**Kick-off: quadcopter frame with motors**

A university teaching lab runs a flight-control course. Each year it needs two new quadcopter frames in plus layout, with four outrunner motors and 10 inch propellers fitted. The students add the battery, speed controllers and flight electronics, then fly and crash the result, so it has to be easy to understand and repair.

**Flight**
- 10 N of thrust from each rotor, from an 11.1 V supply.
- Total thrust at least twice the loaded weight.
- Payload 0.85 kg: battery, electronics and a trial load together.
- Frame with motors and propellers: 850 g at most.
- No more than 720 mm across the turning propellers, to suit the lab's flight cage.

**What it must take**
- The lab's battery packs, 136 x 45 x 24 mm. They must come off without tools and stay at least 15 mm from the blades.
- At least two circuit boards of 30 x 30 mm, reachable from above with the battery in place.
- The lab's speed controllers: 30 A each, with sockets for 3.5 mm bullet plugs.

**Use and repair**
- Flown in a dry hall or outdoors on calm, dry days. It starts and lands on a flat floor.
- A motor must come off with hand tools and without soldering.
- A broken arm must be replaceable in the lab.
- After a hard landing, students should be able to see the arms near the hub without taking anything apart.

This is a cheap product, paid for from the course budget. Use common bought parts where they do the job. Processes and suppliers are open.

## Design

## What the rotors ask for

At the brief's limits the aircraft weighs 0.85 + 0.85 = 1.7 kg, or 16.7 N. Four rotors at 10 N give 2.4 times that. Hover takes 4.2 N from each.

One 10 inch disc at 10 N needs about 90 W of ideal power, so 150 W at an assumed efficiency of 60%. At about 9,000 rpm (942 rad/s) that is 0.16 N m. Torque follows thrust, so hover needs about 0.07 N m.

The frame's load case is 10 N upwards on one rotor's axis.

## Choosing the motor

| Motor speed constant | At 11.1 V, unloaded | Result |
|---|---|---|
| 850 rpm/V | 9,435 rpm | 0.5 V left to drive current at 9,000 rpm: too little |
| 1,100 rpm/V | 12,210 rpm | 2.9 V left: chosen |

The bought D3530 motor gives 8.7 mN m/A above 1.6 A of idle current. That makes 0.115 N m continuously at 15 A and 0.175 N m at its 22 A limit. Hover is well inside the first figure. Full thrust takes about 20 A and is for bursts only. The drive is direct, with no reducer. Two 5 x 11 x 5 ball bearings carry the shaft, and 10 N of thrust is little beside their static rating of about 280 N.

## How far out the rotors sit

Neighbouring discs touch at a rotor radius of 127 x √2 = 180 mm. The cage allows (720 - 254) / 2 = 233 mm. I take 195 mm, which leaves 22 mm between discs and a swept width of 644 mm.

The arms are 10 x 10 mm square tubes with a 1 mm wall. In steel each weighs 62 g, and four would add 200 g over carbon and break the mass limit. Aluminium weighs 21 g, carbon 12 g. Carbon is also the stiffer of those two, so it wins.

## Carrying the arms across the hub

| Layout | For | Against |
|---|---|---|
| Two full-length tubes, one over the other | No joint at the centre | One rotor pair sits 10 mm higher; cover and deck need spacers of two heights |
| Four arms screwed between two 2 mm aluminium crosses, 155 x 142 mm with 30 mm legs | Arms unscrew | 87 g for the pair; 0.4 mm of screw clearance over 41 mm lets a motor swing about 1.6 mm |
| Four arms bonded on a milled spider | 43 g; arms held square | A broken arm needs heat |

The spider wins. Its spigots are 7.7 mm square in an 8 mm bore, which leaves 0.15 mm of epoxy all round, and each is bonded over 63 mm. The weakest section is the tapped hole 15 mm from the centre: 10 N x 180 mm = 1.8 N m on 4.7 x 7.7² / 6 = 46 mm³ gives 39 MPa. Tripled for the threaded hole's notch, that is 117 MPa, and 6061-T6 yields at 240 MPa or more. Fatigue, with the arm's vibration added, still has to be worked out.

## Screws that don't crush the tube

An M3 screw at 0.5 N m pulls about 0.85 kN, too much to put through a hollow tube or acrylic. At the hub the spider fills the tube, and flanged bushes carry the pull past the clear cross. The screw heads bear on the bushes alone, since a 45 mm plate under them would hide the first 31 mm of each arm. Under each motor a bonded aluminium core fills the tube, and steel shim rings bear on the tube over it. Clear tape round all but the innermost holes guards against splitting, but no screw clamps it. Coloured tape would hide 15 mm of each arm at the outer hub screws.

## Holding a motor on a 10 mm arm

The motor's bracket has four holes on a 42 mm circle, and the arm passes under only two. So one plate lies above the arm and one below. Two screws go through arm and core, and two pass beside the arm into standoffs. The standoffs match the height of arm and rings, so the side screws don't bend the plates. The plates stand with their corners along the arms. Turned square to the arm, a 45 mm plate would have its edge 1.5 mm from the hole centres.

The lower plate holds its nuts and standoffs captive, so there are no loose nuts to drop when a motor comes off. The screw heads stand 0.7 mm outside the 35 mm bell, so a driver reaches them from above.

A collet adapter grips the 5 mm shaft, and one M6 nut closes it and clamps the propeller. The drag of a clockwise propeller tends to undo that nut, so it is self-locking.

## Battery on top, boards below

A battery under the frame would need legs taller than 24 mm. On top, the frame can stand on 10 mm rubber feet. The pack lies along one pair of arms, on foam over the clear cross. With the foam pressed to 6 mm, the pack's top is 58 mm above the floor, and the blade tips pass at 78 mm. Two straps go round those arms through the 3 mm gap above the deck.

The deck hangs on the four outer hub screws, whose nuts are the feet. Its open corners take the boards. The blade circles stop 68 mm from the centre, so a taller trial load must stay inside that radius.

## Pieces and processes for two frames a year

No tooling pays at this volume, so everything is cut from stock or bought.

| Piece | Material | Process | What it asks of the shape |
|---|---|---|---|
| Hub spider | aluminium 6061-T6 | milled, tapped | rounded inner corners |
| Arm cores | aluminium 6061-T6 | milled | sized to the tube's bore |
| Cross bushes | aluminium 6061-T6 | turned | shank, shoulder and bore in one chucking |
| Motor plates | aluminium 5052-H32 | laser-cut; lower plates also reamed | flat |
| Clear cross | acrylic | routed | seat heights set from the underside |
| Deck | phenolic laminate | routed | flat, through holes |
| Arms | carbon fibre | bought, cut and drilled | one section |
| Motors, brackets, adapters, propellers, feet, fasteners | various | bought | standard interfaces |

## Leads

Three silicone leads leave each motor on its inboard side and end in 3.5 mm bullet plugs. Once plugged in, they are tied along the arms, clear of the blades. Swapping two leads reverses a motor.

## Building and repairing it

1. Bond the cores into the arms, tape them and bond on the shim rings.
2. Bond the arms on the spider, then clear the threads with a tap.
3. Fit the cross and bushes, then the outer and inner hub screws.
4. Turn the frame over and add spacers, deck and feet.
5. Slide each complete motor mount on from the arm's end and put in its two arm screws, then tighten all four.
6. Fit the propellers and balance each rotor.

To change a motor, cut the ties on its leads, unplug it, loosen the side screws, take out the two arm screws and slide the mount off. On the bench, take out the side screws and the four countersunk screws that hold the motor on its bracket. To change an arm, take off its mount, the deck and the clear cross, then warm the epoxy.

## Check against the brief

| Target | Verdict |
|---|---|
| 10 N per rotor at 11.1 V | To be tested; 0.16 N m needed, 0.175 N m available in bursts |
| Thrust twice the loaded weight | 2.4 at the mass limit; to be tested with the thrust |
| Payload 0.85 kg | Lift to be tested; hub stress at full thrust is 39 MPa, or 117 MPa with the notch, against 240 MPa; fatigue is open |
| 850 g | Likely, but not shown: 700 g planned, about 750 g by adding up the parts without leads, some 770 g with them; to be weighed |
| 720 mm | Met, 644 mm |
| Pack 15 mm from blades, no tools | Met, 20 mm with the foam pressed to 6 mm; the lab adds foam and straps |
| Two 30 mm boards | Met for space, beside the pack: a board's far corner lies 69 mm out on the diagonal, the deck's edge 72 mm; the lab chooses how to fix them |
| 30 A controllers, 3.5 mm plugs | Met, 22 A at most |
| Flat floor, dry use | Met for level landings, with 10 mm of clearance under the deck; tilted ones are open, as told under stance; the bushes touch bare carbon, so it shouldn't be left wet |
| Motor off with hand tools | Met: eight screws and three plugs, no soldering |
| Arm replaceable | To be tested; needs heat and fresh epoxy, and the other three bonds must survive the heat that the spider carries to them |
| Arms visible near the hub | Missed with the battery on: from above, the pack hides the first 68 mm of the arms along it and 23 mm of the other two, so a cracked arm could go unseen. With pack and foam off, the arms show through the clear cross and tape. May students unstrap the battery and lift off its foam before they look? If not, a place for the pack that leaves the arms in view has to be worked out; the model doesn't have one. |
| Cheap | Not costed; parts and workshop hours have to be priced, and the lab asked for its budget |

**Vibration** is the main weak spot. I estimate the arms' first modes at 60 to 100 Hz, and loaded hover is about 95 Hz. That is unsolved. I balance each rotor as mounted to 0.5 g mm. The motor should then move about 0.06 mm on resonance, which is still to be tested. If it moves more, the arms need a larger tube.

**The stance** is narrow: the line between two neighbouring feet lies only 42 mm from the centre, so for now landings must be level. About 6° of tilt sets two motor mounts on the floor. What the arms bear then has to be worked out before release; if it is too little, the feet must move outwards.

design.py (build123d, millimetres) builds the pieces and their assembly, and ends with product, the parts list, where each made piece names the folder of its shop programs. Its other words: bodies: what moves as one, the first standing still; joins: how the copies of a body hold; joints: a tree, each at 0 in the pose drawn; cables: drawn only; order: each copy with the way it comes from, and how far; show: about six seconds of the product at work; part_of: the larger machine; carries: the load of its use; yearly: how many are made in a year; spec: the ratings, loads, sizes and flows of such a product; drives: what moves each axis; tools: tool points with their payload; balances: it walks, flies, swims or balances. Part 1 of 2:

FILE: design.py
"""Quadcopter frame in plus layout, with four outrunner motors and 10 inch propellers."""

import math

from build123d import *


# ---- Layout: rotor 1 lies on +X, and the numbers run anticlockwise
ROTOR_R = 195
ARM_ANGLES = (0, 90, 180, 270)
PROP_ANGLES = (14, -38, 63, -17.5)
BELL_ANGLES = (2, 2, 52, 52)
HUB_SLOT_ANGLES = (-30, 10, 60, 50)
HANDS = (-1, 1, -1, 1)  # -1 turns clockwise, seen from above

# ---- Arms: pultruded carbon tube, bonded on the hub spider, with a bonded core under each motor
ARM_W = 10
ARM_WALL = 1
ARM_CORNER = 0.5
ARM_START = 7  # where each arm butts on the spider's boss
ARM_L = 220
BOND_LINE = 0.15  # epoxy on each side of a spigot or core; the tube's bore holds 0.1 across
CORE_W = ARM_W - 2 * (ARM_WALL + BOND_LINE)
CORE_L = 60
CORE_WINDOW_L, CORE_WINDOW_W = 30, 5
SPIGOT_R = 70  # the spider reaches past the cross screws
SPIDER_ROOT = 2.5
LEAD_IN = 0.5
TAPE_W = 15
TAPE_T = 0.15
TAPE_SEAM = 0.2
TAPE_HOLE = 6.8  # lets a bush and a deck spacer bear on the bare tube

# ---- Hub
PLATE_CORNER = 1
PLATE_HOLE = 3.4  # clearance for M3
HUB_HOLE_R = 15
CROSS_X = 185
CROSS_Y = 142
CROSS_W = 30
CROSS_T = 3
CROSS_ROOT = 2  # radius that keeps the acrylic from cracking at the inner corners
ROLL_HOLE_R = 62.5
PITCH_HOLE_R = 56
BUSH_D, BUSH_EDGE = 5.5, 0.1
FLANGE_D, FLANGE_T = 7, 1  # stands just above the thickest sheet (3.3)
BUSH_HOLE, SEAT_D = BUSH_D + 0.2, FLANGE_D + 0.4
SEAT_T = 2.4  # acrylic left under a flange, measured from the underside whatever the sheet's thickness
DECK_AF = 144
DECK_T = 1.6
DECK_SPACER_D, DECK_SPACER_L = 6, 3
FOOT_D, FOOT_H = 12, 10
FOOT_PLATE_T, FOOT_BOSS_D, FOOT_BOSS_H, FOOT_THREAD_L = 1.2, 5.5, 5.5, 4.8

# ---- Motor mounts
PLATE_SIDE = 45
MOUNT_T = 1.5
MOUNT_HOLE_R = 21
SHIM_BORE, SHIM_D, SHIM_T = 4, 8, 0.25  # DIN 988; thicker than the tape, so that the plates clear it
PLATE_SPACER_D = 5.4  # self-clinching standoff with the wide barrel
CLINCH_D, CLINCH_H, CLINCH_SHANK_D, CLINCH_SHANK_L = 6.3, 1.5, 4.2, 0.9  # self-clinching nut M3
BRACKET_T = 3
BRACKET_TIP_W = 8
BRACKET_ROOT_W = 12
BRACKET_FILLET = 4
BRACKET_RELIEF = 8  # room for the shaft's end
COUNTERSINK_D = 7.2  # sinks an ISO 10642 M3 head clear of the motor plate
BASE_HOLES = [(12.5, 0), (-12.5, 0), (0, 9.5), (0, -9.5)]  # the 19 / 25 mm M3 pattern of 35 mm outrunners

# ---- Fasteners: M3 takes threadlocker and 0.5 N m (0.85 kN), the feet go on by hand, and the propeller nut
# is tightened 2.4 N m (2 kN) beyond the torque that it needs to run down
M3, M3_PITCH = 3, 0.5
CLOSE_HOLE = 3.2  # close clearance for M3
HUB_SCREW_L = 12  # ends inside the spider
FRAME_SCREW_L = 22  # through the spider's thread and the deck into a foot
MOUNT_SCREW_L = 18  # ends level with its clinch nut
SIDE_SCREW_L = 12
MOTOR_SCREW_L, MOTOR_SCREW_HEAD_D = 6, 6.72  # ends inside the base's web, short of the windings
SET_SCREW_L = 3

# ---- Motor D3530; heights from the underside of its base
MOTOR_D = 35
BASE_FOOT_D = 30
BASE_D = 34
BASE_H = 6.5
BASE_RIM = 1.2
BASE_WEB_H = 5  # the webs that carry the threads
WINDOW_W, WINDOW_H, WINDOW_Z = 10.5, 4.2, 3.3
LEAD_ANGLE = 225  # the window that the leads leave by, from the arm's outward direction
TUBE_D = 13
TUBE_SHOULDER_D = 15
TUBE_H = 20
BEARING_D, BEARING_W, INNER_RING_D = 11, 5, 6.9  # size 685
BEARING_Z = (2, TUBE_H - BEARING_W)
SHAFT_D = 5
SHAFT_L = 41.5
SHAFT_FLAT = 0.2  # depth of the seats for the set screws
THRUST_WASHER_D, THRUST_WASHER_T = 7, 0.5
CLIP_GROOVE_D, CLIP_D, CLIP_T = 4, 9, 0.7  # DIN 6799 size 4
CLIP_Z = BEARING_Z[0] - THRUST_WASHER_T - CLIP_T
TEETH = 12
STATOR_D, STATOR_H, STATOR_Z = 28, 9, 10
YOKE_D, TOOTH_W, SHOE_T, SLOT_GAP = 16.6, 2.2, 1.1, 1.6
COIL_R = (8.6, 12.4)
COIL_W = (4.2, 6.0)  # across a coil at those radii
END_TURN = 2.3  # how far the coils stand above and below the stack
PHASE_TEETH = (0, 1, 6, 7)  # the teeth that one phase is wound on
FIRST_TOOTH = 90  # where phase U starts, so that one coil of each phase lies by the lead window
STRAND = 0.5  # half the width of a bundle of strands
TAIL_R = COIL_R[0] + 1.5 * STRAND  # where the two ends of each phase come down from their coils
MAGNETS = 14
MAGNET_W, MAGNET_H, MAGNET_Z = 5.4, 11, 8.5
AIR_GAP = 0.3
RING_Z, RING_H = 7, 14
RING_BORE = 32.6
BELL_RIM_Z = 24.5
BELL_TOP_Z, BELL_TOP_D = 27, 22
BELL_WALL = 2
BELL_HUB_D, BELL_HUB_Z = 11, 31
SET_SCREW_Z = (BELL_TOP_Z + BELL_HUB_Z) / 2
BELL_SLOTS, SLOT_R, SLOT_L, SLOT_SLANT = 5, 9, 11, -20
SLOT_W = (4.5, 7.5)  # each slot flares from its round inner end, and runs out through the rim
SLOT_Z = 23.5

# ---- Leads
LEAD_D = 3
WINDOW_R = 9  # how far in the windows reach
LEAD_START_R = 11  # where each lead is soldered to its phase
LEAD_SLEEVE_R = (14, 22)
SLEEVE_T = 0.4
PLUG_D, PLUG_PIN_L = 3.5, 7  # 3.5 mm bullet plug
PLUG_CUP_D, PLUG_CUP_L, PLUG_NECK_L = 4.4, 6, 4
LEAD_COLOURS = ("red", "black", "yellow")
# No lead bends tighter than three diameters, so those of motor 4 leave their sleeve in a wider curve
LEAD_WAYS = [  # for each motor and colour, the points that the loose lead runs through; the last gives its plug's direction
    [(160, -24, 33), (145, -24, 28), (131, -32, 24), (120, -45, 20), (107, -57, 16)],
    [(157, -19, 33), (140, -18, 32), (125, -26, 29), (114, -37, 25), (105, -47, 17)],
    [(159, -15, 32), (140, -13, 29), (124, -17, 27), (110, -19, 25), (93, -23, 22)],
    [(27, 173, 33), (40, 167, 33), (55, 167, 33), (71, 168, 33), (89, 167, 33)],
    [(20, 165, 33), (17, 147, 33), (20, 127, 34), (28, 115, 37), (39, 108, 47)],
    [(16, 163, 33), (9, 145, 33), (-4, 130, 33), (-16, 121, 35), (-32, 119, 42)],
    [(-169, 23, 34), (-154, 21, 39), (-145, 27, 43), (-143, 34, 51), (-145, 39, 65)],
    [(-165, 21, 32), (-151, 22, 34), (-141, 27, 37), (-132, 33, 46), (-123, 33, 60)],
    [(-164, 17, 33), (-148, 18, 33), (-136, 24, 34), (-127, 34, 41), (-117, 42, 53)],
    [(-19, -168, 38), (-3, -162, 44), (9, -155, 45), (12, -148, 52), (8, -138, 66)],
    [(-13, -162, 38), (12, -166, 43), (23, -163, 42), (28, -156, 45), (30, -140, 51)],
    [(-11, -160, 30), (14, -161, 30), (22, -156, 33), (24, -149, 40), (19, -138, 52)],
]

# ---- Propeller adapter; heights from the collet's mouth
COLLET_Z = BELL_HUB_Z + 0.5
COLLET_MOUTH_D = 9.8
COLLET_NECK_D = 8
COLLET_TAPER_L = 9  # 1 : 5
COLLET_BODY_L = 12.6
COLLET_PILOT_D, COLLET_PILOT_L = 4.8, 10.8
COLLET_BORE_L = 10.2  # 5 H7 for the motor shaft
DRILL_POINT = 140
SLIT_W, SLIT_L = 0.6, 9.5
STEM_D, STEM_PITCH = 6, 1  # M6
STEM_THREAD_L = 18  # runs on under the washer, so the nut has thread to spare as it draws the collet
SOCKET_AF, SOCKET_L = 3, 4  # a key in the stem's end holds the collet against the lock nut
COLLET_L = 38
COLLAR_Z = 2  # the collar's small end
COLLAR_L = 11.5
COLLAR_NECK_D, COLLAR_NECK_L = 12, 5
COLLAR_D, COLLAR_RIM = 17, 2.5
COLLAR_BORE = 8.2
PROP_WASHER_T, PROP_WASHER_RIM, PROP_WASHER_TOP_D, PROP_WASHER_BORE = 2.5, 1.5, 12, 6.2
EDGE = 0.3  # edge break and lead-in of turned pieces

# ---- Propeller 10 x 6
PROP_D = 254
PROP_HUB_D, PROP_HUB_T = 17.5, 8
PROP_BORE = 6.35
RECESS_D, RECESS_T = 9.5, 3  # for the bore ring
BORE_RING_D, BORE_RING_T = RECESS_D + 0.04, RECESS_T - 0.2  # a light press in the recess
BORE_RING_BORE = STEM_D + 0.02  # on the stem's plain part, so the propeller lies within 0.01 of the axis
BLADE = [  # radius, chord, blade angle, rise of the chord's middle, thickness
    (5, 13.5, 6, 0, 7.2),
    (10, 15.5, 18, 0, 6.6),
    (17, 19, 33, 0.8, 4.8),
    (25, 22, 37, 1.6, 3.4),
    (35, 22.5, 33, 1.6, 2.8),
    (50, 21, 25, 1, 2.3),
    (70, 17.3, 19, 0.7, 1.8),
    (90, 13.6, 15, 0.5, 1.4),
    (110, 9.7, 12.5, 0.3, 1.1),
    (PROP_D / 2 + 1, 6.2, 11, 0.2, 0.8),  # trimmed back to the round tip
]
BLADE_STATIONS = 32  # sections along a blade
TIP_CORNER = 3
CAMBER = 0.04
TRAILING_EDGE = 0.3

# ---- Heights above the floor: the frame stands on four low rubber feet under the deck
Z_DECK = FOOT_H
Z_BELOW_ARM = Z_DECK + DECK_T + DECK_SPACER_L
Z_ARM = Z_BELOW_ARM + ARM_W / 2
Z_ABOVE_ARM = Z_BELOW_ARM + ARM_W
Z_CORE = Z_ARM - CORE_W / 2
Z_CROSS = Z_ABOVE_ARM + TAPE_T
Z_UPPER_HUB = Z_CROSS + SEAT_T + FLANGE_T
Z_LOWER_PLATE = Z_BELOW_ARM - SHIM_T - MOUNT_T
Z_UPPER_PLATE = Z_ABOVE_ARM + SHIM_T
Z_BRACKET = Z_UPPER_PLATE + MOUNT_T
Z_MOTOR = Z_BRACKET + BRACKET_T
Z_MOTOR_SCREW = Z_BRACKET + (COUNTERSINK_D - MOTOR_SCREW_HEAD_D) / 2
PROP_Z = COLLET_Z + COLLAR_Z + COLLAR_L  # the propeller's seat, above the motor's base
SPIDER_H = Z_CROSS - Z_CORE
BUSH_L = Z_UPPER_HUB - Z_ABOVE_ARM
PLATE_SPACER_L = Z_UPPER_PLATE - Z_LOWER_PLATE

ON_FLOOR = (Align.CENTER, Align.CENTER, Align.MIN)
UPSIDE_DOWN = Rot(180, 0, 0)


def polar(radius, angle):
    return radius * math.cos(math.radians(angle)), radius * math.sin(math.radians(angle))


def four_holes(along_x, along_y):
    return [(along_x, 0), (0, along_y), (-along_x, 0), (0, -along_y)]


HUB_HOLES = four_holes(HUB_HOLE_R, HUB_HOLE_R)
CROSS_HOLES = four_holes(ROLL_HOLE_R, PITCH_HOLE_R)
MOUNT_HOLES = four_holes(MOUNT_HOLE_R, MOUNT_HOLE_R)
IN_LINE_HOLES, SIDE_HOLES = MOUNT_HOLES[0::2], MOUNT_HOLES[1::2]
ARM_END = ARM_START + ARM_L
CORE_START = ARM_END - CORE_L  # each core is pushed in flush with its arm's end
CORE_HOLES = [(ROTOR_R - CORE_START + x, y) for x, y in IN_LINE_HOLES]


def arm_holes(cross_hole_r):
    """Distances of an arm's four holes from the middle of the frame."""
    return HUB_HOLE_R, cross_hole_r, ROTOR_R - MOUNT_HOLE_R, ROTOR_R + MOUNT_HOLE_R


def half_section(points):
    """A sketch of (radius, height) corners, to revolve about Z."""
    with BuildSketch(Plane.XZ) as section:
        Polygon(*points, align=None)
    return section.sketch


# ======== Frame


def arm(cross_hole_r):
    with BuildPart() as tube:
        with BuildSketch(Plane.YZ):
            RectangleRounded(ARM_W, ARM_W, ARM_CORNER)
            Rectangle(ARM_W - 2 * ARM_WALL, ARM_W - 2 * ARM_WALL, mode=Mode.SUBTRACT)
        extrude(amount=ARM_L)
        with Locations(*[(r - ARM_START, 0) for r in arm_holes(cross_hole_r)]):
            Hole(PLATE_HOLE / 2)
    return tube.part


def make_roll_arm():
    return arm(ROLL_HOLE_R)


def make_pitch_arm():
    return arm(PITCH_HOLE_R)


def make_hub_spider():
    # Four spigots hold the arms square and carry their bending across the hub (1.8 N m, 39 MPa at a tapped hole), so that
    # no screw has to. The boss stops the arms and carries the middle of the clear cross
    with BuildPart() as spider:
        with BuildSketch() as plan:
            with PolarLocations(0, 2, angular_range=180):
                Rectangle(2 * SPIGOT_R, CORE_W)
            fillet(plan.vertices().sort_by_distance((0, 0, 0))[:4], SPIDER_ROOT)
        extrude(amount=CORE_W)
        chamfer([edge for end in spider.faces().sort_by_distance((0, 0, 0))[-4:] for edge in end.edges()], LEAD_IN)
        with BuildSketch():
            add(plan.sketch)
            Rectangle(2 * ARM_START, 2 * ARM_START, mode=Mode.INTERSECT)
        extrude(amount=SPIDER_H)
        with Locations(*HUB_HOLES, *CROSS_HOLES):
            Cylinder(M3 / 2, CORE_W, align=ON_FLOOR, mode=Mode.SUBTRACT)
    return spider.part


def make_arm_core():
    # Fills the tube under both mount screws, so that they don't crush it
    with BuildPart() as core:
        Box(CORE_L, CORE_W, CORE_W, align=(Align.MIN, Align.CENTER, Align.MIN))
        ends = core.faces().filter_by(Axis.X)
        chamfer(ends[0].edges() + ends[1].edges(), LEAD_IN)
        with Locations(*CORE_HOLES):
            Hole(PLATE_HOLE / 2)
        with BuildSketch():
            with Locations((ROTOR_R - CORE_START, 0)):
                SlotOverall(CORE_WINDOW_L, CORE_WINDOW_W)
        extrude(amount=CORE_W, mode=Mode.SUBTRACT)
    return core.part


def tape_turn():
    """One turn of tape round the arm, butted along the top; it keeps the tube from splitting, and no screw bears on it."""
    with BuildPart() as wrap:
        with BuildSketch(Plane.YZ):
            RectangleRounded(ARM_W + 2 * TAPE_T, ARM_W + 2 * TAPE_T, ARM_CORNER + TAPE_T)
            RectangleRounded(ARM_W, ARM_W, ARM_CORNER, mode=Mode.SUBTRACT)
            Rectangle(TAPE_SEAM, ARM_W, align=(Align.CENTER, Align.MIN), mode=Mode.SUBTRACT)
        extrude(amount=TAPE_W / 2, both=True)
    return wrap.part


def make_tape_wrap():
    turn = tape_turn()
    with BuildPart() as wrap:
        add(turn)
        Hole(TAPE_HOLE / 2)
    return wrap.part


def make_mount_tape_wrap():
    # Notched above and below, round the shim rings
    turn = tape_turn()
    with BuildPart() as wrap:
        add(turn)
        with BuildSketch():
            SlotCenterPoint((-TAPE_W / 2, 0), (0, 0), SHIM_D + 0.4)
        extrude(amount=ARM_W, both=True, mode=Mode.SUBTRACT)
    return wrap.part


def square_plate(thickness, holes):
    """A square whose corners point along the arms. holes: their centres, by diameter."""
    with BuildPart() as plate:
        with BuildSketch():
            RectangleRounded(PLATE_SIDE, PLATE_SIDE, PLATE_CORNER, rotation=45)
        extrude(amount=thickness)
        for diameter, centres in holes.items():
            with Locations(*centres):
                Hole(diameter / 2)
    return plate.part


def make_motor_plate():
    return square_plate(MOUNT_T, {PLATE_HOLE: MOUNT_HOLES})


def make_lower_motor_plate():
    # Holds two clinch nuts and two standoffs, so that nothing is loose under a motor
    return square_plate(MOUNT_T, {CLINCH_SHANK_D: IN_LINE_HOLES, PLATE_SPACER_D: SIDE_HOLES})


def make_clear_cross():
    with BuildPart() as cross:
        with BuildSketch() as outline:
            RectangleRounded(CROSS_X, CROSS_W, PLATE_CORNER)
            RectangleRounded(CROSS_W, CROSS_Y, PLATE_CORNER)
            fillet(outline.vertices().sort_by_distance((0, 0, 0))[:4], CROSS_ROOT)
        extrude(amount=CROSS_T)
        with Locations(*[(x, y, CROSS_T) for x, y in HUB_HOLES + CROSS_HOLES]):
            CounterBoreHole(BUSH_HOLE / 2, SEAT_D / 2, CROSS_T - SEAT_T)
    return cross.part


def make_cross_bush():
    # One in each of the cross's eight holes takes the screw's pull to the bare arm; its flange only keeps the acrylic down
    bore, shank, flange, seat = CLOSE_HOLE / 2, BUSH_D / 2, FLANGE_D / 2, BUSH_L - FLANGE_T
    with BuildPart() as bush:
        revolve(half_section([(bore, 0), (shank, 0), (shank, seat), (flange, seat), (flange, BUSH_L), (bore, BUSH_L)]), Axis.Z)
        levels = bush.edges().filter_by(GeomType.CIRCLE).group_by(Axis.Z)
        chamfer(levels[0] + levels[-1], BUSH_EDGE)
    return bush.part


def make_deck():
    with BuildPart() as deck:
        with BuildSketch():
            RegularPolygon(DECK_AF / 2, 8, major_radius=False, rotation=22.5)
        extrude(amount=DECK_T)
        with Locations(*CROSS_HOLES):
            Hole(PLATE_HOLE / 2)
    return deck.part


def make_motor_bracket():
    """The cross mount that comes with the motor."""
    with BuildPart() as bracket:
        with BuildSketch() as outline:
            root, tip = BRACKET_ROOT_W / 2, BRACKET_TIP_W / 2
            with PolarLocations(0, 4):
                Polygon((0, -root), (MOUNT_HOLE_R, -tip), (MOUNT_HOLE_R, tip), (0, root), align=None)
            with Locations(*MOUNT_HOLES):
                Circle(tip)
            fillet(outline.vertices().sort_by_distance((0, 0, 0))[:4], BRACKET_FILLET)
        extrude(amount=BRACKET_T)
        Hole(BRACKET_RELIEF / 2)
        with Locations(*MOUNT_HOLES):
            Hole(CLOSE_HOLE / 2)
        with Locations(*[Pos(x, y) * UPSIDE_DOWN for x, y in BASE_HOLES]):
            CounterSinkHole(PLATE_HOLE / 2, COUNTERSINK_D / 2, counter_sink_angle=90)
    return bracket.part


# ======== Propeller adapter, a bought unit


def taper_d(height):
    """Diameter of the collet's taper, so far above its mouth."""
    return COLLET_MOUTH_D - (COLLET_MOUTH_D - COLLET_NECK_D) * height / COLLET_TAPER_L


STEM_CHAMFER = 0.7 * STEM_PITCH
COLLAR_TAPER_L = COLLET_TAPER_L * (taper_d(COLLAR_Z) - COLLAR_BORE) / (COLLET_MOUTH_D - COLLET_NECK_D)
PILOT_POINT = COLLET_PILOT_D / 2 / math.tan(math.radians(DRILL_POINT / 2))


def make_collet():
    """Four jaws on the motor shaft, and the M6 stem that pulls them into the collar."""
    bore, pilot, neck, stem = SHAFT_D / 2, COLLET_PILOT_D / 2, COLLET_NECK_D / 2, STEM_D / 2
    socket = hex_socket(SOCKET_AF, SOCKET_L)
    with BuildPart() as collet:
        revolve(half_section([
            (0, 0), (COLLET_MOUTH_D / 2, 0), (neck, COLLET_TAPER_L), (neck, COLLET_BODY_L - EDGE),
            (neck - EDGE, COLLET_BODY_L), (stem, COLLET_BODY_L), (stem, COLLET_L), (0, COLLET_L),
        ]), Axis.Z)
        chamfer(collet.edges().sort_by(Axis.Z)[-1], STEM_CHAMFER)
        revolve(half_section([(0, 0), (pilot, 0), (pilot, COLLET_PILOT_L), (0, COLLET_PILOT_L + PILOT_POINT)]), Axis.Z, mode=Mode.SUBTRACT)
        with Locations(UPSIDE_DOWN):
            CounterSinkHole(bore, bore + EDGE, COLLET_BORE_L, counter_sink_angle=90)
        with PolarLocations(0, 2, angular_range=180):
            Box(2 * COLLET_MOUTH_D, SLIT_W, SLIT_L, align=ON_FLOOR, mode=Mode.SUBTRACT)
        with Locations((0, 0, COLLET_L)):
            add(socket, mode=Mode.SUBTRACT)
    return collet.part


def make_cone_collar():
    """Closes the collet, and drives the propeller by its broad face."""
    mouth, neck, rim, bore = taper_d(COLLAR_Z) / 2, COLLAR_NECK_D / 2, COLLAR_D / 2, COLLAR_BORE / 2
    with BuildPart() as collar:
        revolve(half_section([
            (mouth, 0), (neck - EDGE, 0), (neck, EDGE), (neck, COLLAR_NECK_L), (rim, COLLAR_L - COLLAR_RIM),
            (rim, COLLAR_L), (bore, COLLAR_L), (bore, COLLAR_TAPER_L),
        ]), Axis.Z)
    return collar.part


def make_propeller_washer():
    bore, rim = PROP_WASHER_BORE / 2, COLLAR_D / 2
    with BuildPart() as washer:
        revolve(half_section([(0, 0), (rim, 0), (rim, PROP_WASHER_RIM), (PROP_WASHER_TOP_D / 2, PROP_WASHER_T), (0, PROP_WASHER_T)]), Axis.Z)
        with Locations((0, 0, PROP_WASHER_T)):
            CounterSinkHole(bore, bore + EDGE, counter_sink_angle=90)
    return washer.part


def make_bore_ring():
    # Centres the propeller on the stem
    with BuildPart() as ring:
        Cylinder(BORE_RING_D / 2, BORE_RING_T, align=ON_FLOOR)
        Hole(BORE_RING_BORE / 2)
        chamfer(ring.edges().filter_by(GeomType.CIRCLE).group_by(Axis.Z)[-1], EDGE)
    return ring.part


# ======== Propellers


def aerofoil(radius, chord, angle, rise, thickness, hand):
    """A blade's section across X: a cambered aerofoil, which fills out to an oval at the root."""
    oval = min(max(2.5 * thickness / chord - 0.35, 0), 1)
    upper, lower = [], []
    for k in range(9):
        s = (1 - math.cos(math.pi * k / 8)) / 2
        naca = 1.4845 * math.sqrt(s) - 0.63 * s - 1.758 * s**2 + 1.4215 * s**3 - 0.518 * s**4
        half = thickness * ((1 - oval) * naca + oval * math.sqrt(s * (1 - s))) + s * TRAILING_EDGE / 2
        arch = 4 * CAMBER * chord * s * (1 - s) * (1 - oval)
        upper.append((hand * chord * (0.5 - s), arch + half))
        lower.append((hand * chord * (0.5 - s), arch - half))
    steps = list(range(len(upper)))
    back = Edge.make_spline([Vector(p) for p in upper], [Vector(0, thickness / 4), Vector(upper[-1]) - Vector(upper[-2])], parameters=steps, scale=False)
    front = Edge.make_spline([Vector(p) for p in lower], [Vector(0, -thickness / 4), Vector(lower[-1]) - Vector(lower[-2])], parameters=steps, scale=False)
    across = Plane(origin=(radius, 0, PROP_HUB_T / 2 + rise), x_dir=(0, *polar(1, hand * angle)), z_dir=(1, 0, 0))
    return across * Face(Wire([back, Edge.make_line(upper[-1], lower[-1]), front]))


def blade_row(radius):
    """The blade's sizes at any radius, on a smooth curve through the table."""
    k = min(sum(row[0] <= radius for row in BLADE), len(BLADE) - 1) - 1
    before, a, b, after = BLADE[max(k - 1, 0)], BLADE[k], BLADE[k + 1], BLADE[min(k + 2, len(BLADE) - 1)]
    span = b[0] - a[0]
    t = (radius - a[0]) / span
    return [
        (1 + 2 * t) * (1 - t) ** 2 * a[i] + t * t * (3 - 2 * t) * b[i]
        + span * t * (1 - t) * ((1 - t) * (b[i] - before[i]) / (b[0] - before[0]) - t * (after[i] - a[i]) / (after[0] - a[0]))
        for i in range(len(a))
    ]


def propeller(hand):
    root, tip = BLADE[0][0], BLADE[-1][0]
    sections = [aerofoil(*blade_row(root + (tip - root) * k / (BLADE_STATIONS - 1)), hand) for k in range(BLADE_STATIONS)]
    with BuildPart() as prop:
        loft(sections)
        with BuildSketch():
            with Locations((PROP_D / 2, 0)):
                Rectangle(2 * TIP_CORNER, 2 * BLADE[-1][1])
                RectangleRounded(4 * TIP_CORNER, BLADE[-1][1] + 1, TIP_CORNER, align=(Align.MAX, Align.CENTER), mode=Mode.SUBTRACT)
        extrude(amount=PROP_HUB_T, mode=Mode.SUBTRACT)
        add(prop.part.rotate(Axis.Z, 180))
        Cylinder(PROP_HUB_D / 2, PROP_HUB_T, align=ON_FLOOR)
        with Locations((0, 0, PROP_HUB_T), (0, 0, -PROP_HUB_T)):
            Cylinder(PROP_HUB_D / 2 + EDGE, PROP_HUB_T, align=ON_FLOOR, mode=Mode.SUBTRACT)  # flat seats
        with Locations(UPSIDE_DOWN):
            CounterBoreHole(PROP_BORE / 2, RECESS_D / 2, RECESS_T)
    return prop.part


def make_clockwise_propeller():
    return propeller(-1)


def make_anticlockwise_propeller():
    return propeller(1)


# ======== Motor, a bought unit


def window_plane(angle):
    """Upright through the motor's axis at the height of the windows, facing out through one of them."""
    return Plane(origin=(0, 0, WINDOW_Z), x_dir=(*polar(1, angle + 90), 0), z_dir=(*polar(1, angle), 0))


def in_lead_window(phase, radius):
    """A point of the lead of that phase, where the three lie side by side."""
    return window_plane(LEAD_ANGLE).from_local_coords(((1 - phase) * LEAD_D, 0, radius))


def make_motor_base():
    rim, seat = BASE_D / 2, BEARING_D / 2
    step = seat - 0.6
    lower, upper = BEARING_Z[0] + BEARING_W, BEARING_Z[1]
    with BuildPart() as base:
        revolve(half_section([
            (seat, 0), (BASE_FOOT_D / 2, 0), (rim, BASE_WEB_H), (rim, BASE_H), (rim - BASE_RIM, BASE_H),
            (rim - BASE_RIM, BASE_WEB_H), (TUBE_SHOULDER_D / 2, BASE_WEB_H), (TUBE_SHOULDER_D / 2, STATOR_Z),
            (TUBE_D / 2, STATOR_Z), (TUBE_D / 2, TUBE_H), (seat, TUBE_H), (seat, upper), (step, upper), (step, lower), (seat, lower),
        ]), Axis.Z)
        for quarter in range(4):
            with BuildSketch(window_plane(LEAD_ANGLE + 90 * quarter).offset(WINDOW_R)):
                SlotOverall(WINDOW_W, WINDOW_H)
            extrude(amount=rim, mode=Mode.SUBTRACT)
        with Locations(*BASE_HOLES):
            Cylinder(M3 / 2, BASE_H, align=ON_FLOOR, mode=Mode.SUBTRACT)
    return base.part


def make_stator_stack():
    with BuildPart() as stack:
        with BuildSketch(Plane.XY.offset(STATOR_Z)):
            Circle(STATOR_D / 2)
            Circle(STATOR_D / 2 - SHOE_T, mode=Mode.SUBTRACT)
            with PolarLocations(STATOR_D / 2, TEETH, 180 / TEETH):
                Rectangle(4 * SHOE_T, SLOT_GAP, mode=Mode.SUBTRACT)
            with PolarLocations(0, TEETH):
                Rectangle(STATOR_D / 2 - SHOE_T / 2, TOOTH_W, align=(Align.MIN, Align.CENTER))
            Circle(YOKE_D / 2)
            Circle(TUBE_D / 2, mode=Mode.SUBTRACT)
        extrude(amount=STATOR_H)
    return stack.part


def coil():
    """The turns round the tooth that points along X."""
    with BuildPart() as turns:
        for radius, width in zip(COIL_R, COIL_W):
            with BuildSketch(Plane(origin=(radius, 0, STATOR_Z + STATOR_H / 2), x_dir=(0, 1, 0), z_dir=(1, 0, 0))):
                RectangleRounded(width, STATOR_H + 2 * END_TURN, 2)
        loft()
        with Locations((0, 0, STATOR_Z)):
            Box(STATOR_D, TOOTH_W, STATOR_H, align=ON_FLOOR, mode=Mode.SUBTRACT)
    return turns.part


def phase_angles(phase):
    return [FIRST_TOOTH + 120 * phase + 360 / TEETH * tooth for tooth in PHASE_TEETH]


def start_angle(phase):
    """Each phase starts on its coil by the lead window, and ends on the one opposite."""
    return min(phase_angles(phase), key=lambda a: abs((a - LEAD_ANGLE + 180) % 360 - 180))


def phase_winding(phase):
    """Four coils, the crossover that links them above the yoke, the tail that takes the lead, and the end that goes to the star point."""
    angles, start, end = phase_angles(phase), polar(TAIL_R, start_angle(phase)), polar(TAIL_R, start_angle(phase) + 180)
    joint = tuple(in_lead_window(phase, LEAD_START_R - STRAND))[:2]
    turns = coil()
    with BuildPart() as winding:  # the turns and their enamel are drawn as solid coils
        add([turns.rotate(Axis.Z, angle) for angle in angles])
        with BuildSketch(Plane.XY.offset(STATOR_Z + STATOR_H + 0.1 + phase * (STRAND + 0.1))):
            with BuildLine() as crossover:
                CenterArc((0, 0), (TUBE_D / 2 + COIL_R[0]) / 2, angles[0], angles[-1] - angles[0])
            SlotArc(crossover.line.edge(), 2 * STRAND)
            with Locations(*[Rot(0, 0, angle) * Pos(COIL_R[0] - STRAND, 0) for angle in angles]):
                Rectangle(3 * STRAND, STRAND)
        extrude(amount=STRAND)
        with BuildSketch(Plane.XY.offset(BASE_H - STRAND)):
            SlotCenterPoint([(a + b) / 2 for a, b in zip(joint, start)], joint, 2.4 * STRAND)
        extrude(amount=2 * STRAND)
        with Locations((*start, BASE_H + STRAND), (*end, BASE_H + STRAND)):
            Cylinder(STRAND, END_TURN - STRAND, align=ON_FLOOR)
        with Locations((*joint, WINDOW_Z - STRAND)):
            Cylinder(STRAND, BASE_H - WINDOW_Z + STRAND, align=ON_FLOOR)
    return winding.part


def make_star_point():
    # The three phases' ends, twisted together, soldered and varnished under the coils
    ends = [(start_angle(phase) + 180) % 360 for phase in range(3)]
    with BuildPart() as star:
        with BuildSketch(Plane.XY.offset(BASE_H - STRAND)):
            with BuildLine() as twist:
                CenterArc((0, 0), TAIL_R, min(ends), max(ends) - min(ends))
            SlotArc(twist.line.edge(), 4 * STRAND)
        extrude(amount=2 * STRAND)
    return star.part


def make_winding_u():
    return phase_winding(0)


def make_winding_v():
    return phase_winding(1)


def make_winding_w():
    return phase_winding(2)


def make_lead_sleeve():
    with BuildPart() as sleeve:
        with BuildSketch(window_plane(LEAD_ANGLE).offset(LEAD_SLEEVE_R[0])):
            SlotOverall(WINDOW_W, WINDOW_H)
            SlotOverall(WINDOW_W - 2 * SLEEVE_T, WINDOW_H - 2 * SLEEVE_T, mode=Mode.SUBTRACT)
        extrude(amount=LEAD_SLEEVE_R[1] - LEAD_SLEEVE_R[0])
    return sleeve.part


def make_bearing_inner_ring():
    with BuildPart() as ring:
        Cylinder(INNER_RING_D / 2, BEARING_W, align=ON_FLOOR)
        Hole(SHAFT_D / 2)
    return ring.part


def make_bearing_outer_ring():
    # The ring, its balls, their cage and the two shields are one solid
    bore, shield, outside = INNER_RING_D / 2 + 0.1, BEARING_D / 2 - 0.7, BEARING_D / 2
    with BuildPart() as ring:
        revolve(half_section([
            (bore, EDGE), (shield, EDGE), (shield, 0), (outside, 0), (outside, BEARING_W), (shield, BEARING_W),
            (shield, BEARING_W - EDGE), (bore, BEARING_W - EDGE),
        ]), Axis.Z)
    return ring.part


def make_motor_shaft():
    shaft, groove = SHAFT_D / 2, CLIP_GROOVE_D / 2
    with BuildPart() as rod:
        revolve(half_section([
            (0, 0), (shaft - EDGE, 0), (shaft, EDGE), (shaft, CLIP_Z), (groove, CLIP_Z), (groove, CLIP_Z + CLIP_T + 0.05),
            (shaft, CLIP_Z + CLIP_T + 0.05), (shaft, SHAFT_L - EDGE), (shaft - EDGE, SHAFT_L), (0, SHAFT_L),
        ]), Axis.Z)
        with Locations((0, 0, SET_SCREW_Z)), PolarLocations(shaft, 2):
            Box(2 * SHAFT_FLAT, SHAFT_D, M3 + 0.4, mode=Mode.SUBTRACT)
    return rod.part


def make_thrust_washer():
    with BuildPart() as washer:
        Cylinder(THRUST_WASHER_D / 2, THRUST_WASHER_T, align=ON_FLOOR)
        Hole(SHAFT_D / 2 + 0.05)
    return washer.part


def make_shaft_clip():
    with BuildPart() as clip:
        with BuildSketch():
            Circle(CLIP_D / 2)
            Circle(CLIP_GROOVE_D / 2, mode=Mode.SUBTRACT)
            Rectangle(CLIP_D, 0.83 * CLIP_GROOVE_D, align=(Align.MIN, Align.CENTER), mode=Mode.SUBTRACT)
            with PolarLocations(CLIP_GROOVE_D / 2, 2, 120, 240):
                Circle(1.1, mode=Mode.SUBTRACT)
        extrude(amount=CLIP_T)
    return clip.part


def make_end_bell():
    bore, rim, spigot, hub = SHAFT_D / 2, MOTOR_D / 2, RING_BORE / 2, BELL_HUB_D / 2
    seat, foot, roof = RING_Z + RING_H, MAGNET_Z + MAGNET_H, BELL_TOP_Z - BELL_WALL
    narrow, wide = (width / 2 for width in SLOT_W)
    with BuildPart() as bell:
        revolve(half_section([
            (bore, TUBE_H), (INNER_RING_D / 2, TUBE_H), (INNER_RING_D / 2, seat), (hub, roof), (BELL_TOP_D / 2 - 1, roof),
            (spigot - 1.3, SLOT_Z), (spigot - 1.3, foot), (spigot, foot), (spigot, seat), (rim, seat), (rim, BELL_RIM_Z),
            (BELL_TOP_D / 2, BELL_TOP_Z), (hub, BELL_TOP_Z), (hub, BELL_HUB_Z - EDGE), (hub - EDGE, BELL_HUB_Z), (bore, BELL_HUB_Z),
        ]), Axis.Z)
        with BuildSketch(Plane.XY.offset(SLOT_Z)):
            with PolarLocations(SLOT_R, BELL_SLOTS), Locations(Rot(0, 0, SLOT_SLANT)):
                Circle(narrow)
                Polygon((0, -narrow), (SLOT_L, -wide), (SLOT_L, wide), (0, narrow), align=None)
        extrude(amount=BELL_HUB_Z - SLOT_Z, mode=Mode.SUBTRACT)
        with Locations((0, 0, SET_SCREW_Z)):
            Cylinder(M3 / 2, BELL_HUB_D + 1, rotation=(0, 90, 0), mode=Mode.SUBTRACT)
    return bell.part


def make_flux_ring():
    with BuildPart() as ring:
        with BuildSketch(Plane.XY.offset(RING_Z)):
            Circle(MOTOR_D / 2)
            Circle(RING_BORE / 2, mode=Mode.SUBTRACT)
        extrude(amount=RING_H)
    return ring.part


def make_magnet():
    with BuildPart() as magnet:
        with BuildSketch(Plane.XY.offset(MAGNET_Z)):
            Circle(RING_BORE / 2)
            Circle(STATOR_D / 2 + AIR_GAP, mode=Mode.SUBTRACT)
            Rectangle(MOTOR_D, MAGNET_W, align=(Align.MIN, Align.CENTER), mode=Mode.INTERSECT)
        extrude(amount=MAGNET_H)
    return magnet.part


def make_bullet_plug():
    """Solder cup from z = 0, then the pin with its slit spring cage."""
    cup, pin, tip = PLUG_CUP_D / 2, PLUG_D / 2, PLUG_CUP_L + PLUG_PIN_L
    with BuildPart() as plug:
        revolve(half_section([
            (LEAD_D / 2, 0), (cup, 0), (cup, PLUG_CUP_L), (pin - 0.2, PLUG_CUP_L), (pin, tip - PLUG_PIN_L / 2),
            (pin - 0.2, tip - 1), (pin - 0.8, tip), (0, tip), (0, PLUG_CUP_L / 2), (LEAD_D / 2, PLUG_CUP_L / 2),
        ]), Axis.Z)
        with Locations((0, 0, PLUG_CUP_L + 1)), PolarLocations(pin, 4):
            Box(1.2, 0.3, PLUG_PIN_L - 2.5, align=ON_FLOOR, mode=Mode.SUBTRACT)
    return plug.part


def make_plug_sleeve():
    cup, lead = PLUG_CUP_D / 2, LEAD_D / 2
    inside = [(lead, -PLUG_NECK_L), (lead, -PLUG_NECK_L / 2), (cup, 0), (cup, PLUG_CUP_L)]
    with BuildPart() as sleeve:
        revolve(half_section(inside + [(r + SLEEVE_T, z) for r, z in reversed(inside)]), Axis.Z)
    return sleeve.part


# ======== Standard parts


def hex_socket(across_flats, depth):
    with BuildPart() as socket:
        with BuildSketch():
            RegularPolygon(across_flats / 2, 6, major_radius=False)
        extrude(amount=-depth)
    return socket.part


def pan_screw(length):
    """ISO 7045 M3, cross recess."""
    head_d, head_h, shank = 5.6, 2.4, M3 / 2
    with BuildPart() as screw:
        with BuildSketch(Plane.XZ):
            with BuildLine():
                Polyline((1.6, head_h), (0, head_h), (0, -length), (shank - 0.35, -length),
                         (shank, 0.35 - length), (shank, 0), (head_d / 2, 0), (head_d / 2, 1))
                RadiusArc((head_d / 2, 1), (1.6, head_h), -1.6)
            make_face()
        revolve(axis=Axis.Z)
        for plane in (Plane.XZ, Plane.YZ):
            with BuildSketch(plane):
                Polygon((-0.4, 0.7), (0.4, 0.7), (1.5, head_h), (-1.5, head_h), align=None)
            extrude(amount=0.35, both=True, mode=Mode.SUBTRACT)
    return screw.part


def make_frame_screw():
    return pan_screw(FRAME_SCREW_L)


def make_mount_screw():
    return pan_screw(MOUNT_SCREW_L)


def make_side_screw():
    return pan_screw(SIDE_SCREW_L)


def make_hub_screw():
    """ISO 1207 M3: a slotted cheese head."""
    head_d, head_h, slot_w, slot_depth = 5.5, 2, 0.8, 0.85
    with BuildPart() as screw:
        Cylinder(head_d / 2, head_h, align=ON_FLOOR)
        fillet(screw.edges().sort_by(Axis.Z)[-1], EDGE)
        Cylinder(M3 / 2, HUB_SCREW_L, align=(Align.CENTER, Align.CENTER, Align.MAX))
        chamfer(screw.edges().sort_by(Axis.Z)[0], EDGE)
        with Locations((0, 0, head_h)):
            Box(2 * head_d, slot_w, 2 * slot_depth, mode=Mode.SUBTRACT)
    return screw.part


def make_motor_screw():
    """ISO 10642 M3."""
    shank, head = M3 / 2, MOTOR_SCREW_HEAD_D / 2
    socket = hex_socket(2, 1.3)
    with BuildPart() as screw:
        revolve(half_section([(0, -MOTOR_SCREW_L), (shank - EDGE, -MOTOR_SCREW_L), (shank, EDGE - MOTOR_SCREW_L), (shank, shank - head), (head, 0), (0, 0)]), Axis.Z)
        add(socket, mode=Mode.SUBTRACT)
    return screw.part


def make_set_screw():
    """ISO 4026 M3."""
    socket = hex_socket(1.5, 1.2)
    with BuildPart() as screw:
        Cylinder(M3 / 2, SET_SCREW_L, align=(Align.CENTER, Align.CENTER, Align.MAX))
        chamfer(screw.edges().sort_by(Axis.Z)[0], 0.35)
        add(socket, mode=Mode.SUBTRACT)
    return screw.part


def make_propeller_nut():
    """ISO 7040 M6: self-locking, since the drag of a clockwise propeller tends to undo a right-hand thread."""
    bore, flat, hex_height, height = STEM_D / 2, 5, 5.2, 7
    corner, face = flat / math.cos(math.radians(30)) + 0.1, 0.95 * flat
    drop = (corner - face) * math.tan(math.radians(30))
    with BuildPart() as nut:
        with BuildSketch():
            RegularPolygon(flat, 6, major_radius=False)
        extrude(amount=height)
        revolve(half_section([
            (bore, 0), (face, 0), (corner, drop), (corner, hex_height - drop), (face, hex_height), (face, height), (bore, height),
        ]), Axis.Z, mode=Mode.INTERSECT)
        fillet(nut.edges().group_by(Axis.Z)[-1].sort_by(SortBy.LENGTH)[-1], 0.15 * STEM_D)
    return nut.part


def ring_of(outside, bore, length):
    with BuildPart() as ring:
        Cylinder(outside / 2, length, align=ON_FLOOR)
        Hole(bore / 2)
    return ring.part


def make_shim_ring():
    return ring_of(SHIM_D, SHIM_BORE, SHIM_T)


def make_deck_spacer():
    return ring_of(DECK_SPACER_D, CLOSE_HOLE, DECK_SPACER_L)


def make_plate_spacer():
    # As high as the arm with its shim rings, so that the side screws don't bend the plates
    # Its hexagon head, which sinks into the lower plate and locks it there, is left off
    return ring_of(PLATE_SPACER_D, M3, PLATE_SPACER_L)


def make_clinch_nut():
    with BuildPart() as nut:
        Cylinder(CLINCH_D / 2, CLINCH_H, align=ON_FLOOR)
        Cylinder(CLINCH_SHANK_D / 2, CLINCH_SHANK_L, align=(Align.CENTER, Align.CENTER, Align.MAX))
        Hole(M3 / 2)
    return nut.part


def make_foot():
    """The rubber of a buffer foot, from the floor up to its steel plate."""
    with BuildPart() as foot:
        Cylinder(FOOT_D / 2, FOOT_H - FOOT_PLATE_T, align=ON_FLOOR)
        fillet(foot.edges().sort_by(Axis.Z)[0], 1)
        with Locations((0, 0, FOOT_H)):
            Hole(FOOT_BOSS_D / 2, FOOT_BOSS_H)
    return foot.part


def make_foot_plate():
    """Its tapped steel plate, which is the nut that holds the deck."""
    with BuildPart() as plate:
        with Locations((0, 0, FOOT_H)):
            Cylinder(FOOT_D / 2, FOOT_PLATE_T, align=(Align.CENTER, Align.CENTER, Align.MAX))
            Cylinder(FOOT_BOSS_D / 2, FOOT_BOSS_H, align=(Align.CENTER, Align.CENTER, Align.MAX))
            Hole(M3 / 2, FOOT_THREAD_L)
    return plate.part

# ======== Places

ARMS = [Rot(0, 0, angle) for angle in ARM_ANGLES]
MOUNTS = [place * Pos(ROTOR_R, 0, 0) for place in ARMS]
MOTORS = [place * Pos(0, 0, Z_MOTOR) for place in MOUNTS]
BELLS = [Pos(place.position) * Rot(0, 0, angle) for place, angle in zip(MOTORS, BELL_ANGLES)]
PROPS = [Pos(place.position) * Rot(0, 0, angle) for place, angle in zip(MOTORS, PROP_ANGLES)]
MOUNT_SCREWS = [place * Pos(x, y) for place in MOUNTS for x, y in IN_LINE_HOLES]
SIDE_SCREWS = [place * Pos(x, y) for place in MOUNTS for x, y in SIDE_HOLES]
MOUNT_TAPES = [place * Pos(r, 0, Z_ARM) * Rot(0, 0, turn) for place in ARMS for r, turn in ((ARM_END - TAPE_W / 2, 0), (ROTOR_R - MOUNT_HOLE_R, 180))]
HUB_SCREWS = [Pos(x, y) * Rot(0, 0, angle) for (x, y), angle in zip(HUB_HOLES, HUB_SLOT_ANGLES)]
CROSS_SCREWS = [Pos(x, y) * place for (x, y), place in zip(CROSS_HOLES, ARMS)]
PLUG_WAYS = [(Vector(way[-1]) - Vector(way[-2])).normalized() for way in LEAD_WAYS]
PLUGS = [Plane(origin=way[-2], z_dir=towards).offset(PLUG_NECK_L).location for way, towards in zip(LEAD_WAYS, PLUG_WAYS)]

if __name__ == "__main__":
    roll_arm, pitch_arm, core, tape, mount_tape = make_roll_arm(), make_pitch_arm(), make_arm_core(), make_tape_wrap(), make_mount_tape_wrap()
    bush, deck_spacer, foot, foot_plate = make_cross_bush(), make_deck_spacer(), make_foot(), make_foot_plate()
    motor_plate, lower_plate, bracket = make_motor_plate(), make_lower_motor_plate(), make_motor_bracket()
    shim, plate_spacer, clinch_nut = make_shim_ring(), make_plate_spacer(), make_clinch_nut()
    base, stack, lead_sleeve = make_motor_base(), make_stator_stack(), make_lead_sleeve()
    winding_u, winding_v, winding_w, star = make_winding_u(), make_winding_v(), make_winding_w(), make_star_point()
    outer_ring, inner_ring = make_bearing_outer_ring(), make_bearing_inner_ring()
    shaft, thrust_washer, clip, set_screw = make_motor_shaft(), make_thrust_washer(), make_shaft_clip(), make_set_screw()
    bell, flux_ring, magnet = make_end_bell(), make_flux_ring(), make_magnet()
    collet, collar, prop_washer, bore_ring, prop_nut = make_collet(), make_cone_collar(), make_propeller_washer(), make_bore_ring(), make_propeller_nut()
    clockwise, anticlockwise = make_clockwise_propeller(), make_anticlockwise_propeller()
    hub_screw, frame_screw, motor_screw = make_hub_screw(), make_frame_screw(), make_motor_screw()
    mount_screw, side_screw = make_mount_screw(), make_side_screw()
    plug, plug_sleeve = make_bullet_plug(), make_plug_sleeve()
    assembly = Compound(children=[
        Pos(0, 0, Z_DECK) * make_deck(),  # Deck-1
        Pos(0, 0, Z_CORE) * make_hub_spider(),  # Hub spider-1
        Pos(0, 0, Z_CROSS) * make_clear_cross(),  # Clear cross-1
        *[place * Pos(0, 0, Z_ABOVE_ARM) * bush for place in HUB_SCREWS + CROSS_SCREWS],  # Cross bush
        *[place * Pos(0, 0, Z_DECK + DECK_T) * deck_spacer for place in CROSS_SCREWS],  # Deck spacer
        *[place * foot for place in CROSS_SCREWS],  # Foot
        *[place * foot_plate for place in CROSS_SCREWS],  # Foot plate
        *[place * Pos(ARM_START, 0, Z_ARM) * roll_arm for place in ARMS[0::2]],  # Roll arm
        *[place * Pos(ARM_START, 0, Z_ARM) * pitch_arm for place in ARMS[1::2]],  # Pitch arm
        *[place * Pos(CORE_START, 0, Z_CORE) * core for place in ARMS],  # Arm core
        *[place * Pos(0, 0, Z_ARM) * tape for place in CROSS_SCREWS],  # Tape wrap
        *[place * mount_tape for place in MOUNT_TAPES],  # Mount tape wrap
        *[place * Pos(0, 0, z) * shim for place in MOUNT_SCREWS for z in (Z_ABOVE_ARM, Z_BELOW_ARM - SHIM_T)],  # Shim ring
        *[place * Pos(0, 0, Z_UPPER_PLATE) * motor_plate for place in MOUNTS],  # Motor plate
        *[place * Pos(0, 0, Z_LOWER_PLATE) * lower_plate for place in MOUNTS],  # Lower motor plate
        *[place * Pos(0, 0, Z_LOWER_PLATE) * plate_spacer for place in SIDE_SCREWS],  # Plate spacer
        *[place * Pos(0, 0, Z_LOWER_PLATE) * UPSIDE_DOWN * clinch_nut for place in MOUNT_SCREWS],  # Clinch nut
        *[place * Pos(0, 0, Z_BRACKET) * bracket for place in MOUNTS],  # Motor bracket
        *[place * Pos(0, 0, Z_UPPER_HUB) * hub_screw for place in HUB_SCREWS],  # Hub screw
        *[place * Pos(0, 0, Z_UPPER_HUB) * frame_screw for place in CROSS_SCREWS],  # Frame screw
        *[place * Pos(0, 0, Z_MOTOR) * mount_screw for place in MOUNT_SCREWS],  # Mount screw
        *[place * Pos(0, 0, Z_MOTOR) * side_screw for place in SIDE_SCREWS],  # Side screw
        *[place * Pos(x, y, Z_MOTOR_SCREW) * UPSIDE_DOWN * motor_screw for place in MOUNTS for x, y in BASE_HOLES],  # Motor screw
        *[place * base for place in MOTORS],  # Motor base
        *[place * stack for place in MOTORS],  # Stator stack
        *[place * winding_u for place in MOTORS],  # Winding U
        *[place * winding_v for place in MOTORS],  # Winding V
        *[place * winding_w for place in MOTORS],  # Winding W
        *[place * star for place in MOTORS],  # Star point
        *[place * lead_sleeve for place in MOTORS],  # Lead sleeve
        *[place * Pos(0, 0, z) * outer_ring for place in MOTORS for z in BEARING_Z],  # Bearing outer ring
        *[place * Pos(0, 0, z) * inner_ring for place in BELLS for z in BEARING_Z],  # Bearing inner ring
        *[place * shaft for place in BELLS],  # Motor shaft
        *[place * Pos(0, 0, CLIP_Z + CLIP_T) * thrust_washer for place in BELLS],  # Thrust washer
        *[place * Pos(0, 0, CLIP_Z) * clip for place in BELLS],  # Shaft clip
        *[place * bell for place in BELLS],  # End bell
        *[place * Pos(0, 0, SET_SCREW_Z) * Rot(0, side, 0) * Pos(0, 0, SHAFT_D / 2 - SHAFT_FLAT + SET_SCREW_L) * set_screw for place in BELLS for side in (90, -90)],  # Set screw
        *[place * flux_ring for place in BELLS],  # Flux ring
        *[place * Rot(0, 0, 360 / MAGNETS * k) * magnet for place in BELLS for k in range(MAGNETS)],  # Magnet
        *[place * Pos(0, 0, COLLET_Z) * collet for place in PROPS],  # Collet
        *[place * Pos(0, 0, COLLET_Z + COLLAR_Z) * collar for place in PROPS],  # Cone collar
        *[place * Pos(0, 0, PROP_Z) * bore_ring for place in PROPS],  # Bore ring
        *[place * Pos(0, 0, PROP_Z) * clockwise for place in PROPS[0::2]],  # Clockwise propeller
        *[place * Pos(0, 0, PROP_Z) * anticlockwise for place in PROPS[1::2]],  # Anticlockwise propeller
        *[place * Pos(0, 0, PROP_Z + PROP_HUB_T) * prop_washer for place in PROPS],  # Propeller washer
        *[place * Pos(0, 0, PROP_Z + PROP_HUB_T + PROP_WASHER_T) * prop_nut for place in PROPS],  # Propeller nut
        *[place * plug for place in PLUGS],  # Bullet plug
        *[place * plug_sleeve for place in PLUGS],  # Plug sleeve
    ])


# ======== Product


def copies(piece, rotor, each=1):
    """The copies of a piece that belong to one arm and its rotor (0 to 3)."""
    return [f"{piece}-{rotor * each + k + 1}" for k in range(each)]


def numbered(piece, first, last):
    return [f"{piece}-{k}" for k in range(first, last + 1)]


def arm_of(rotor):
    return f"{('Roll', 'Pitch')[rotor % 2]} arm-{rotor // 2 + 1}"


def propeller_of(rotor):
    return f"{'Clockwise' if HANDS[rotor] < 0 else 'Anticlockwise'} propeller-{rotor // 2 + 1}"


def lead(number):
    """From its phase, out through the sleeve, and on into the cup of its plug."""
    motor, phase, way = MOTORS[number // 3], number % 3, LEAD_WAYS[number]
    start, out = [(motor * Pos(in_lead_window(phase, r))).position for r in (LEAD_START_R, LEAD_SLEEVE_R[1])]
    points = [start, out, *map(Vector, way[:-1]), (PLUGS[number] * Pos(0, 0, PLUG_CUP_L / 2)).position]
    towards = [out - start] * 2 + [after - before for before, after in zip(points[1:-3], points[3:-1])] + [PLUG_WAYS[number]] * 2
    return {"d": LEAD_D, "finish": f"{LEAD_COLOURS[phase]} silicone", "through": [["frame", list(p), list(t.normalized())] for p, t in zip(points, towards)]}


ROTORS = range(4)
UP, DOWN = [0, 0, 1], [0, 0, -1]
MOTOR = "brushless outrunner motor D3530, 1100 KV, 11.1 V, 22 A, shaft 5"
ADAPTER = "collet propeller adapter, shaft 5 to M6, hexagon socket in the stem"
TUBE = f"pultruded carbon fibre square tube {ARM_W} x {ARM_W} x {ARM_WALL}, cut to {ARM_L} and drilled"
TAPE = f"clear PVC adhesive tape, {TAPE_W} mm wide"
FOOT = f"rubber buffer foot {FOOT_D} x {FOOT_H}, tapped M3, 55 Shore A"
PLUG = "gold bullet plug 3.5 mm, male, 40 A, with shrink sleeve"
STATOR_PIECES = {"Motor base": 1, "Stator stack": 1, "Winding U": 1, "Winding V": 1, "Winding W": 1, "Star point": 1, "Lead sleeve": 1, "Bearing outer ring": 2}
BELL_PIECES = {"End bell": 1, "Flux ring": 1, "Magnet": MAGNETS, "Motor shaft": 1, "Set screw": 2, "Bearing inner ring": 2, "Thrust washer": 1, "Shaft clip": 1}
LOCKED = [("Mount screw", "Clinch nut", 8), ("Side screw", "Plate spacer", 8), ("Frame screw", "Foot plate", 4)]
ADAPTER_PIECES = {"Collet": 1, "Cone collar": 1, "Bore ring": 1, "Propeller washer": 1, "Propeller nut": 1}


def all_of(pieces, rotor):
    return [copy for piece, each in pieces.items() for copy in copies(piece, rotor, each)]


def each_rotor(piece):
    return numbered(piece, 1, 4)


def motor_part(material, finish, grams, **more):
    return {"bought": MOTOR, "material": material, "finish": finish, "grams": grams, **more}


def m3_thread(x, y, z_from, z_to, male=False):
    return {"male": male, "d": M3, "pitch": M3_PITCH, "from": [x, y, z_from], "to": [x, y, z_to]}


def outward(rotor):
    return [round(v) for v in polar(1, ARM_ANGLES[rotor])] + [0]


def arm_steps(rotor):
    """Epoxy goes on bore and core alike, and the core is pushed in flush; a drill clears the holes once it has set."""
    shims = copies("Shim ring", rotor, 4)
    return [
        {"put": [arm_of(rotor)]},
        {"put": copies("Arm core", rotor), "from": outward(rotor), "travel": CORE_L + 10},
        {"put": copies("Tape wrap", rotor) + copies("Mount tape wrap", rotor, 2), "in_place": "wound"},
        {"put": shims[0::2], "from": UP, "travel": 10},
        {"put": shims[1::2], "from": DOWN, "travel": 10},
    ]


def motor_steps(rotor):
    return [
        {"put": all_of(STATOR_PIECES, rotor) + all_of(BELL_PIECES, rotor)},
        {"put": copies("Motor bracket", rotor), "from": DOWN, "travel": 15},
        {"put": copies("Motor screw", rotor, 4), "from": DOWN, "travel": 15},
    ]


def mount_steps(rotor):
    """Stacked on the bench; the side screws make it one piece, and stay a turn loose until it is on the arm."""
    return [
        {"put": copies("Lower motor plate", rotor)},
        {"put": copies("Clinch nut", rotor, 2) + copies("Plate spacer", rotor, 2), "from": DOWN, "travel": 20},
        {"put": copies("Motor plate", rotor), "from": UP, "travel": 20},
        {"put": [f"@motor {rotor + 1}"], "from": UP, "travel": 30},
        {"put": copies("Side screw", rotor, 2), "from": UP, "travel": 50},
    ]


def propeller_steps(rotor):
    """The collet goes on the shaft in its collar; a key in the stem holds it while a ring spanner runs the lock nut down and tightens it."""
    k = rotor + 1
    return [
        {"group": f"propeller {k}", "steps": [{"put": [propeller_of(rotor)]}, {"put": [f"Bore ring-{k}"], "from": DOWN, "travel": 10}]},
        {"put": [f"Collet-{k}", f"Cone collar-{k}"], "from": UP, "travel": 20},
        *[{"put": [copy], "from": UP, "travel": 45} for copy in (f"@propeller {k}", f"Propeller washer-{k}", f"Propeller nut-{k}")],
    ]


def spin(*turns):
    """Each rotor so many turns on, in its own sense."""
    return {f"rotor {k + 1}": HANDS[k] * 360 * turns[k] for k in ROTORS}


product = {
    "name": "DIY quadcopter frame with motors",
    "yearly": 2,
    "part_of": "quadcopter",
    "balances": True,
    "pieces": {
        "Deck": {"folder": "deck", "material": "phenolic laminate", "finish": "#7d6478 plastic"},
        "Hub spider": {"folder": "hub_spider", "material": "aluminium 6061-T6", "finish": "aluminium",
                       "threads": [m3_thread(x, y, CORE_W, 0) for x, y in HUB_HOLES + CROSS_HOLES]},
        "Clear cross": {"folder": "clear_cross", "material": "acrylic", "finish": "clear"},
        "Cross bush": {"folder": "cross_bush", "material": "aluminium 6061-T6", "finish": "aluminium"},
        "Arm core": {"folder": "arm_core", "material": "aluminium 6061-T6", "finish": "aluminium"},
        "Motor plate": {"folder": "motor_plate", "material": "aluminium 5052-H32", "finish": "aluminium"},
        "Lower motor plate": {"folder": "lower_motor_plate", "material": "aluminium 5052-H32", "finish": "aluminium"},
        "Roll arm": {"bought": f"{TUBE}, roll", "material": "carbon fibre", "finish": "#26282b plastic", "grams": 12.1},
        "Pitch arm": {"bought": f"{TUBE}, pitch", "material": "carbon fibre", "finish": "#26282b plastic", "grams": 12.1},
        "Motor bracket": {"bought": "cross mount for 35 mm outrunners, holes 19 / 25 and 42", "material": "aluminium", "finish": "aluminium", "grams": 5.4},
        "Collet": {"bought": ADAPTER, "material": "aluminium 7075-T6", "finish": "aluminium", "grams": 3.3,
                   "threads": [{"male": True, "d": STEM_D, "pitch": STEM_PITCH, "from": [0, 0, COLLET_L], "to": [0, 0, COLLET_L - STEM_THREAD_L]}]},
        "Cone collar": {"bought": ADAPTER, "material": "aluminium 6061-T6", "finish": "natural anodised aluminium", "grams": 3.2},
        "Propeller washer": {"bought": ADAPTER, "material": "aluminium 6061-T6", "finish": "aluminium", "grams": 1.2},
        "Bore ring": {"bought": f"propeller bore ring {RECESS_D} x {STEM_D}, from the propeller's set", "material": "PA6", "finish": "dark grey plastic", "grams": 0.14},
        "Clockwise propeller": {"bought": "propeller 10 x 6 inch, thin electric, reverse hand", "material": "PA6-GF30", "finish": "#33383d plastic", "grams": 14},
        "Anticlockwise propeller": {"bought": "propeller 10 x 6 inch, thin electric", "material": "PA6-GF30", "finish": "#33383d plastic", "grams": 14},
        "Tape wrap": {"bought": TAPE, "material": "PVC", "finish": "clear", "grams": 0.12},
        "Mount tape wrap": {"bought": f"{TAPE}, notched", "material": "PVC", "finish": "clear", "grams": 0.1},
        "Shim ring": {"bought": f"shim ring {SHIM_BORE} x {SHIM_D} x {SHIM_T}, stainless steel, DIN 988", "material": "stainless steel", "finish": "steel", "grams": 0.07},
        "Deck spacer": {"bought": f"aluminium round spacer M3 x {DECK_SPACER_L}, plain, outside {DECK_SPACER_D}", "material": "aluminium", "finish": "aluminium", "grams": 0.16},
        "Plate spacer": {"bought": f"self-clinching standoff M3 x {PLATE_SPACER_L:g}, barrel {PLATE_SPACER_D}, through thread, steel", "material": "zinc steel",
                         "finish": "zinc steel", "grams": 1.6, "threads": [m3_thread(0, 0, PLATE_SPACER_L, 0)]},
        "Clinch nut": {"bought": "CLINCH M3"},
        "Foot": {"bought": FOOT, "material": "rubber", "finish": "black rubber", "grams": 1.1},
        "Foot plate": {"bought": FOOT, "material": "zinc steel", "finish": "zinc steel", "grams": 1.6, "threads": [m3_thread(0, 0, FOOT_H, FOOT_H - FOOT_THREAD_L)]},
        "Hub screw": {"bought": f"slotted cheese head screw M3 x {HUB_SCREW_L}, ISO 1207", "material": "zinc steel", "finish": "zinc steel", "grams": 0.9,
                      "threads": [m3_thread(0, 0, 0, -HUB_SCREW_L, male=True)]},
        "Frame screw": {"bought": f"ISO7045 M3x{FRAME_SCREW_L}", "finish": "zinc steel"},
        "Mount screw": {"bought": f"ISO7045 M3x{MOUNT_SCREW_L}", "finish": "zinc steel"},
        "Side screw": {"bought": f"ISO7045 M3x{SIDE_SCREW_L}", "finish": "zinc steel"},
        "Motor screw": {"bought": f"ISO10642 M3x{MOTOR_SCREW_L}"},
        "Propeller nut": {"bought": "ISO7040 M6", "finish": "zinc steel"},
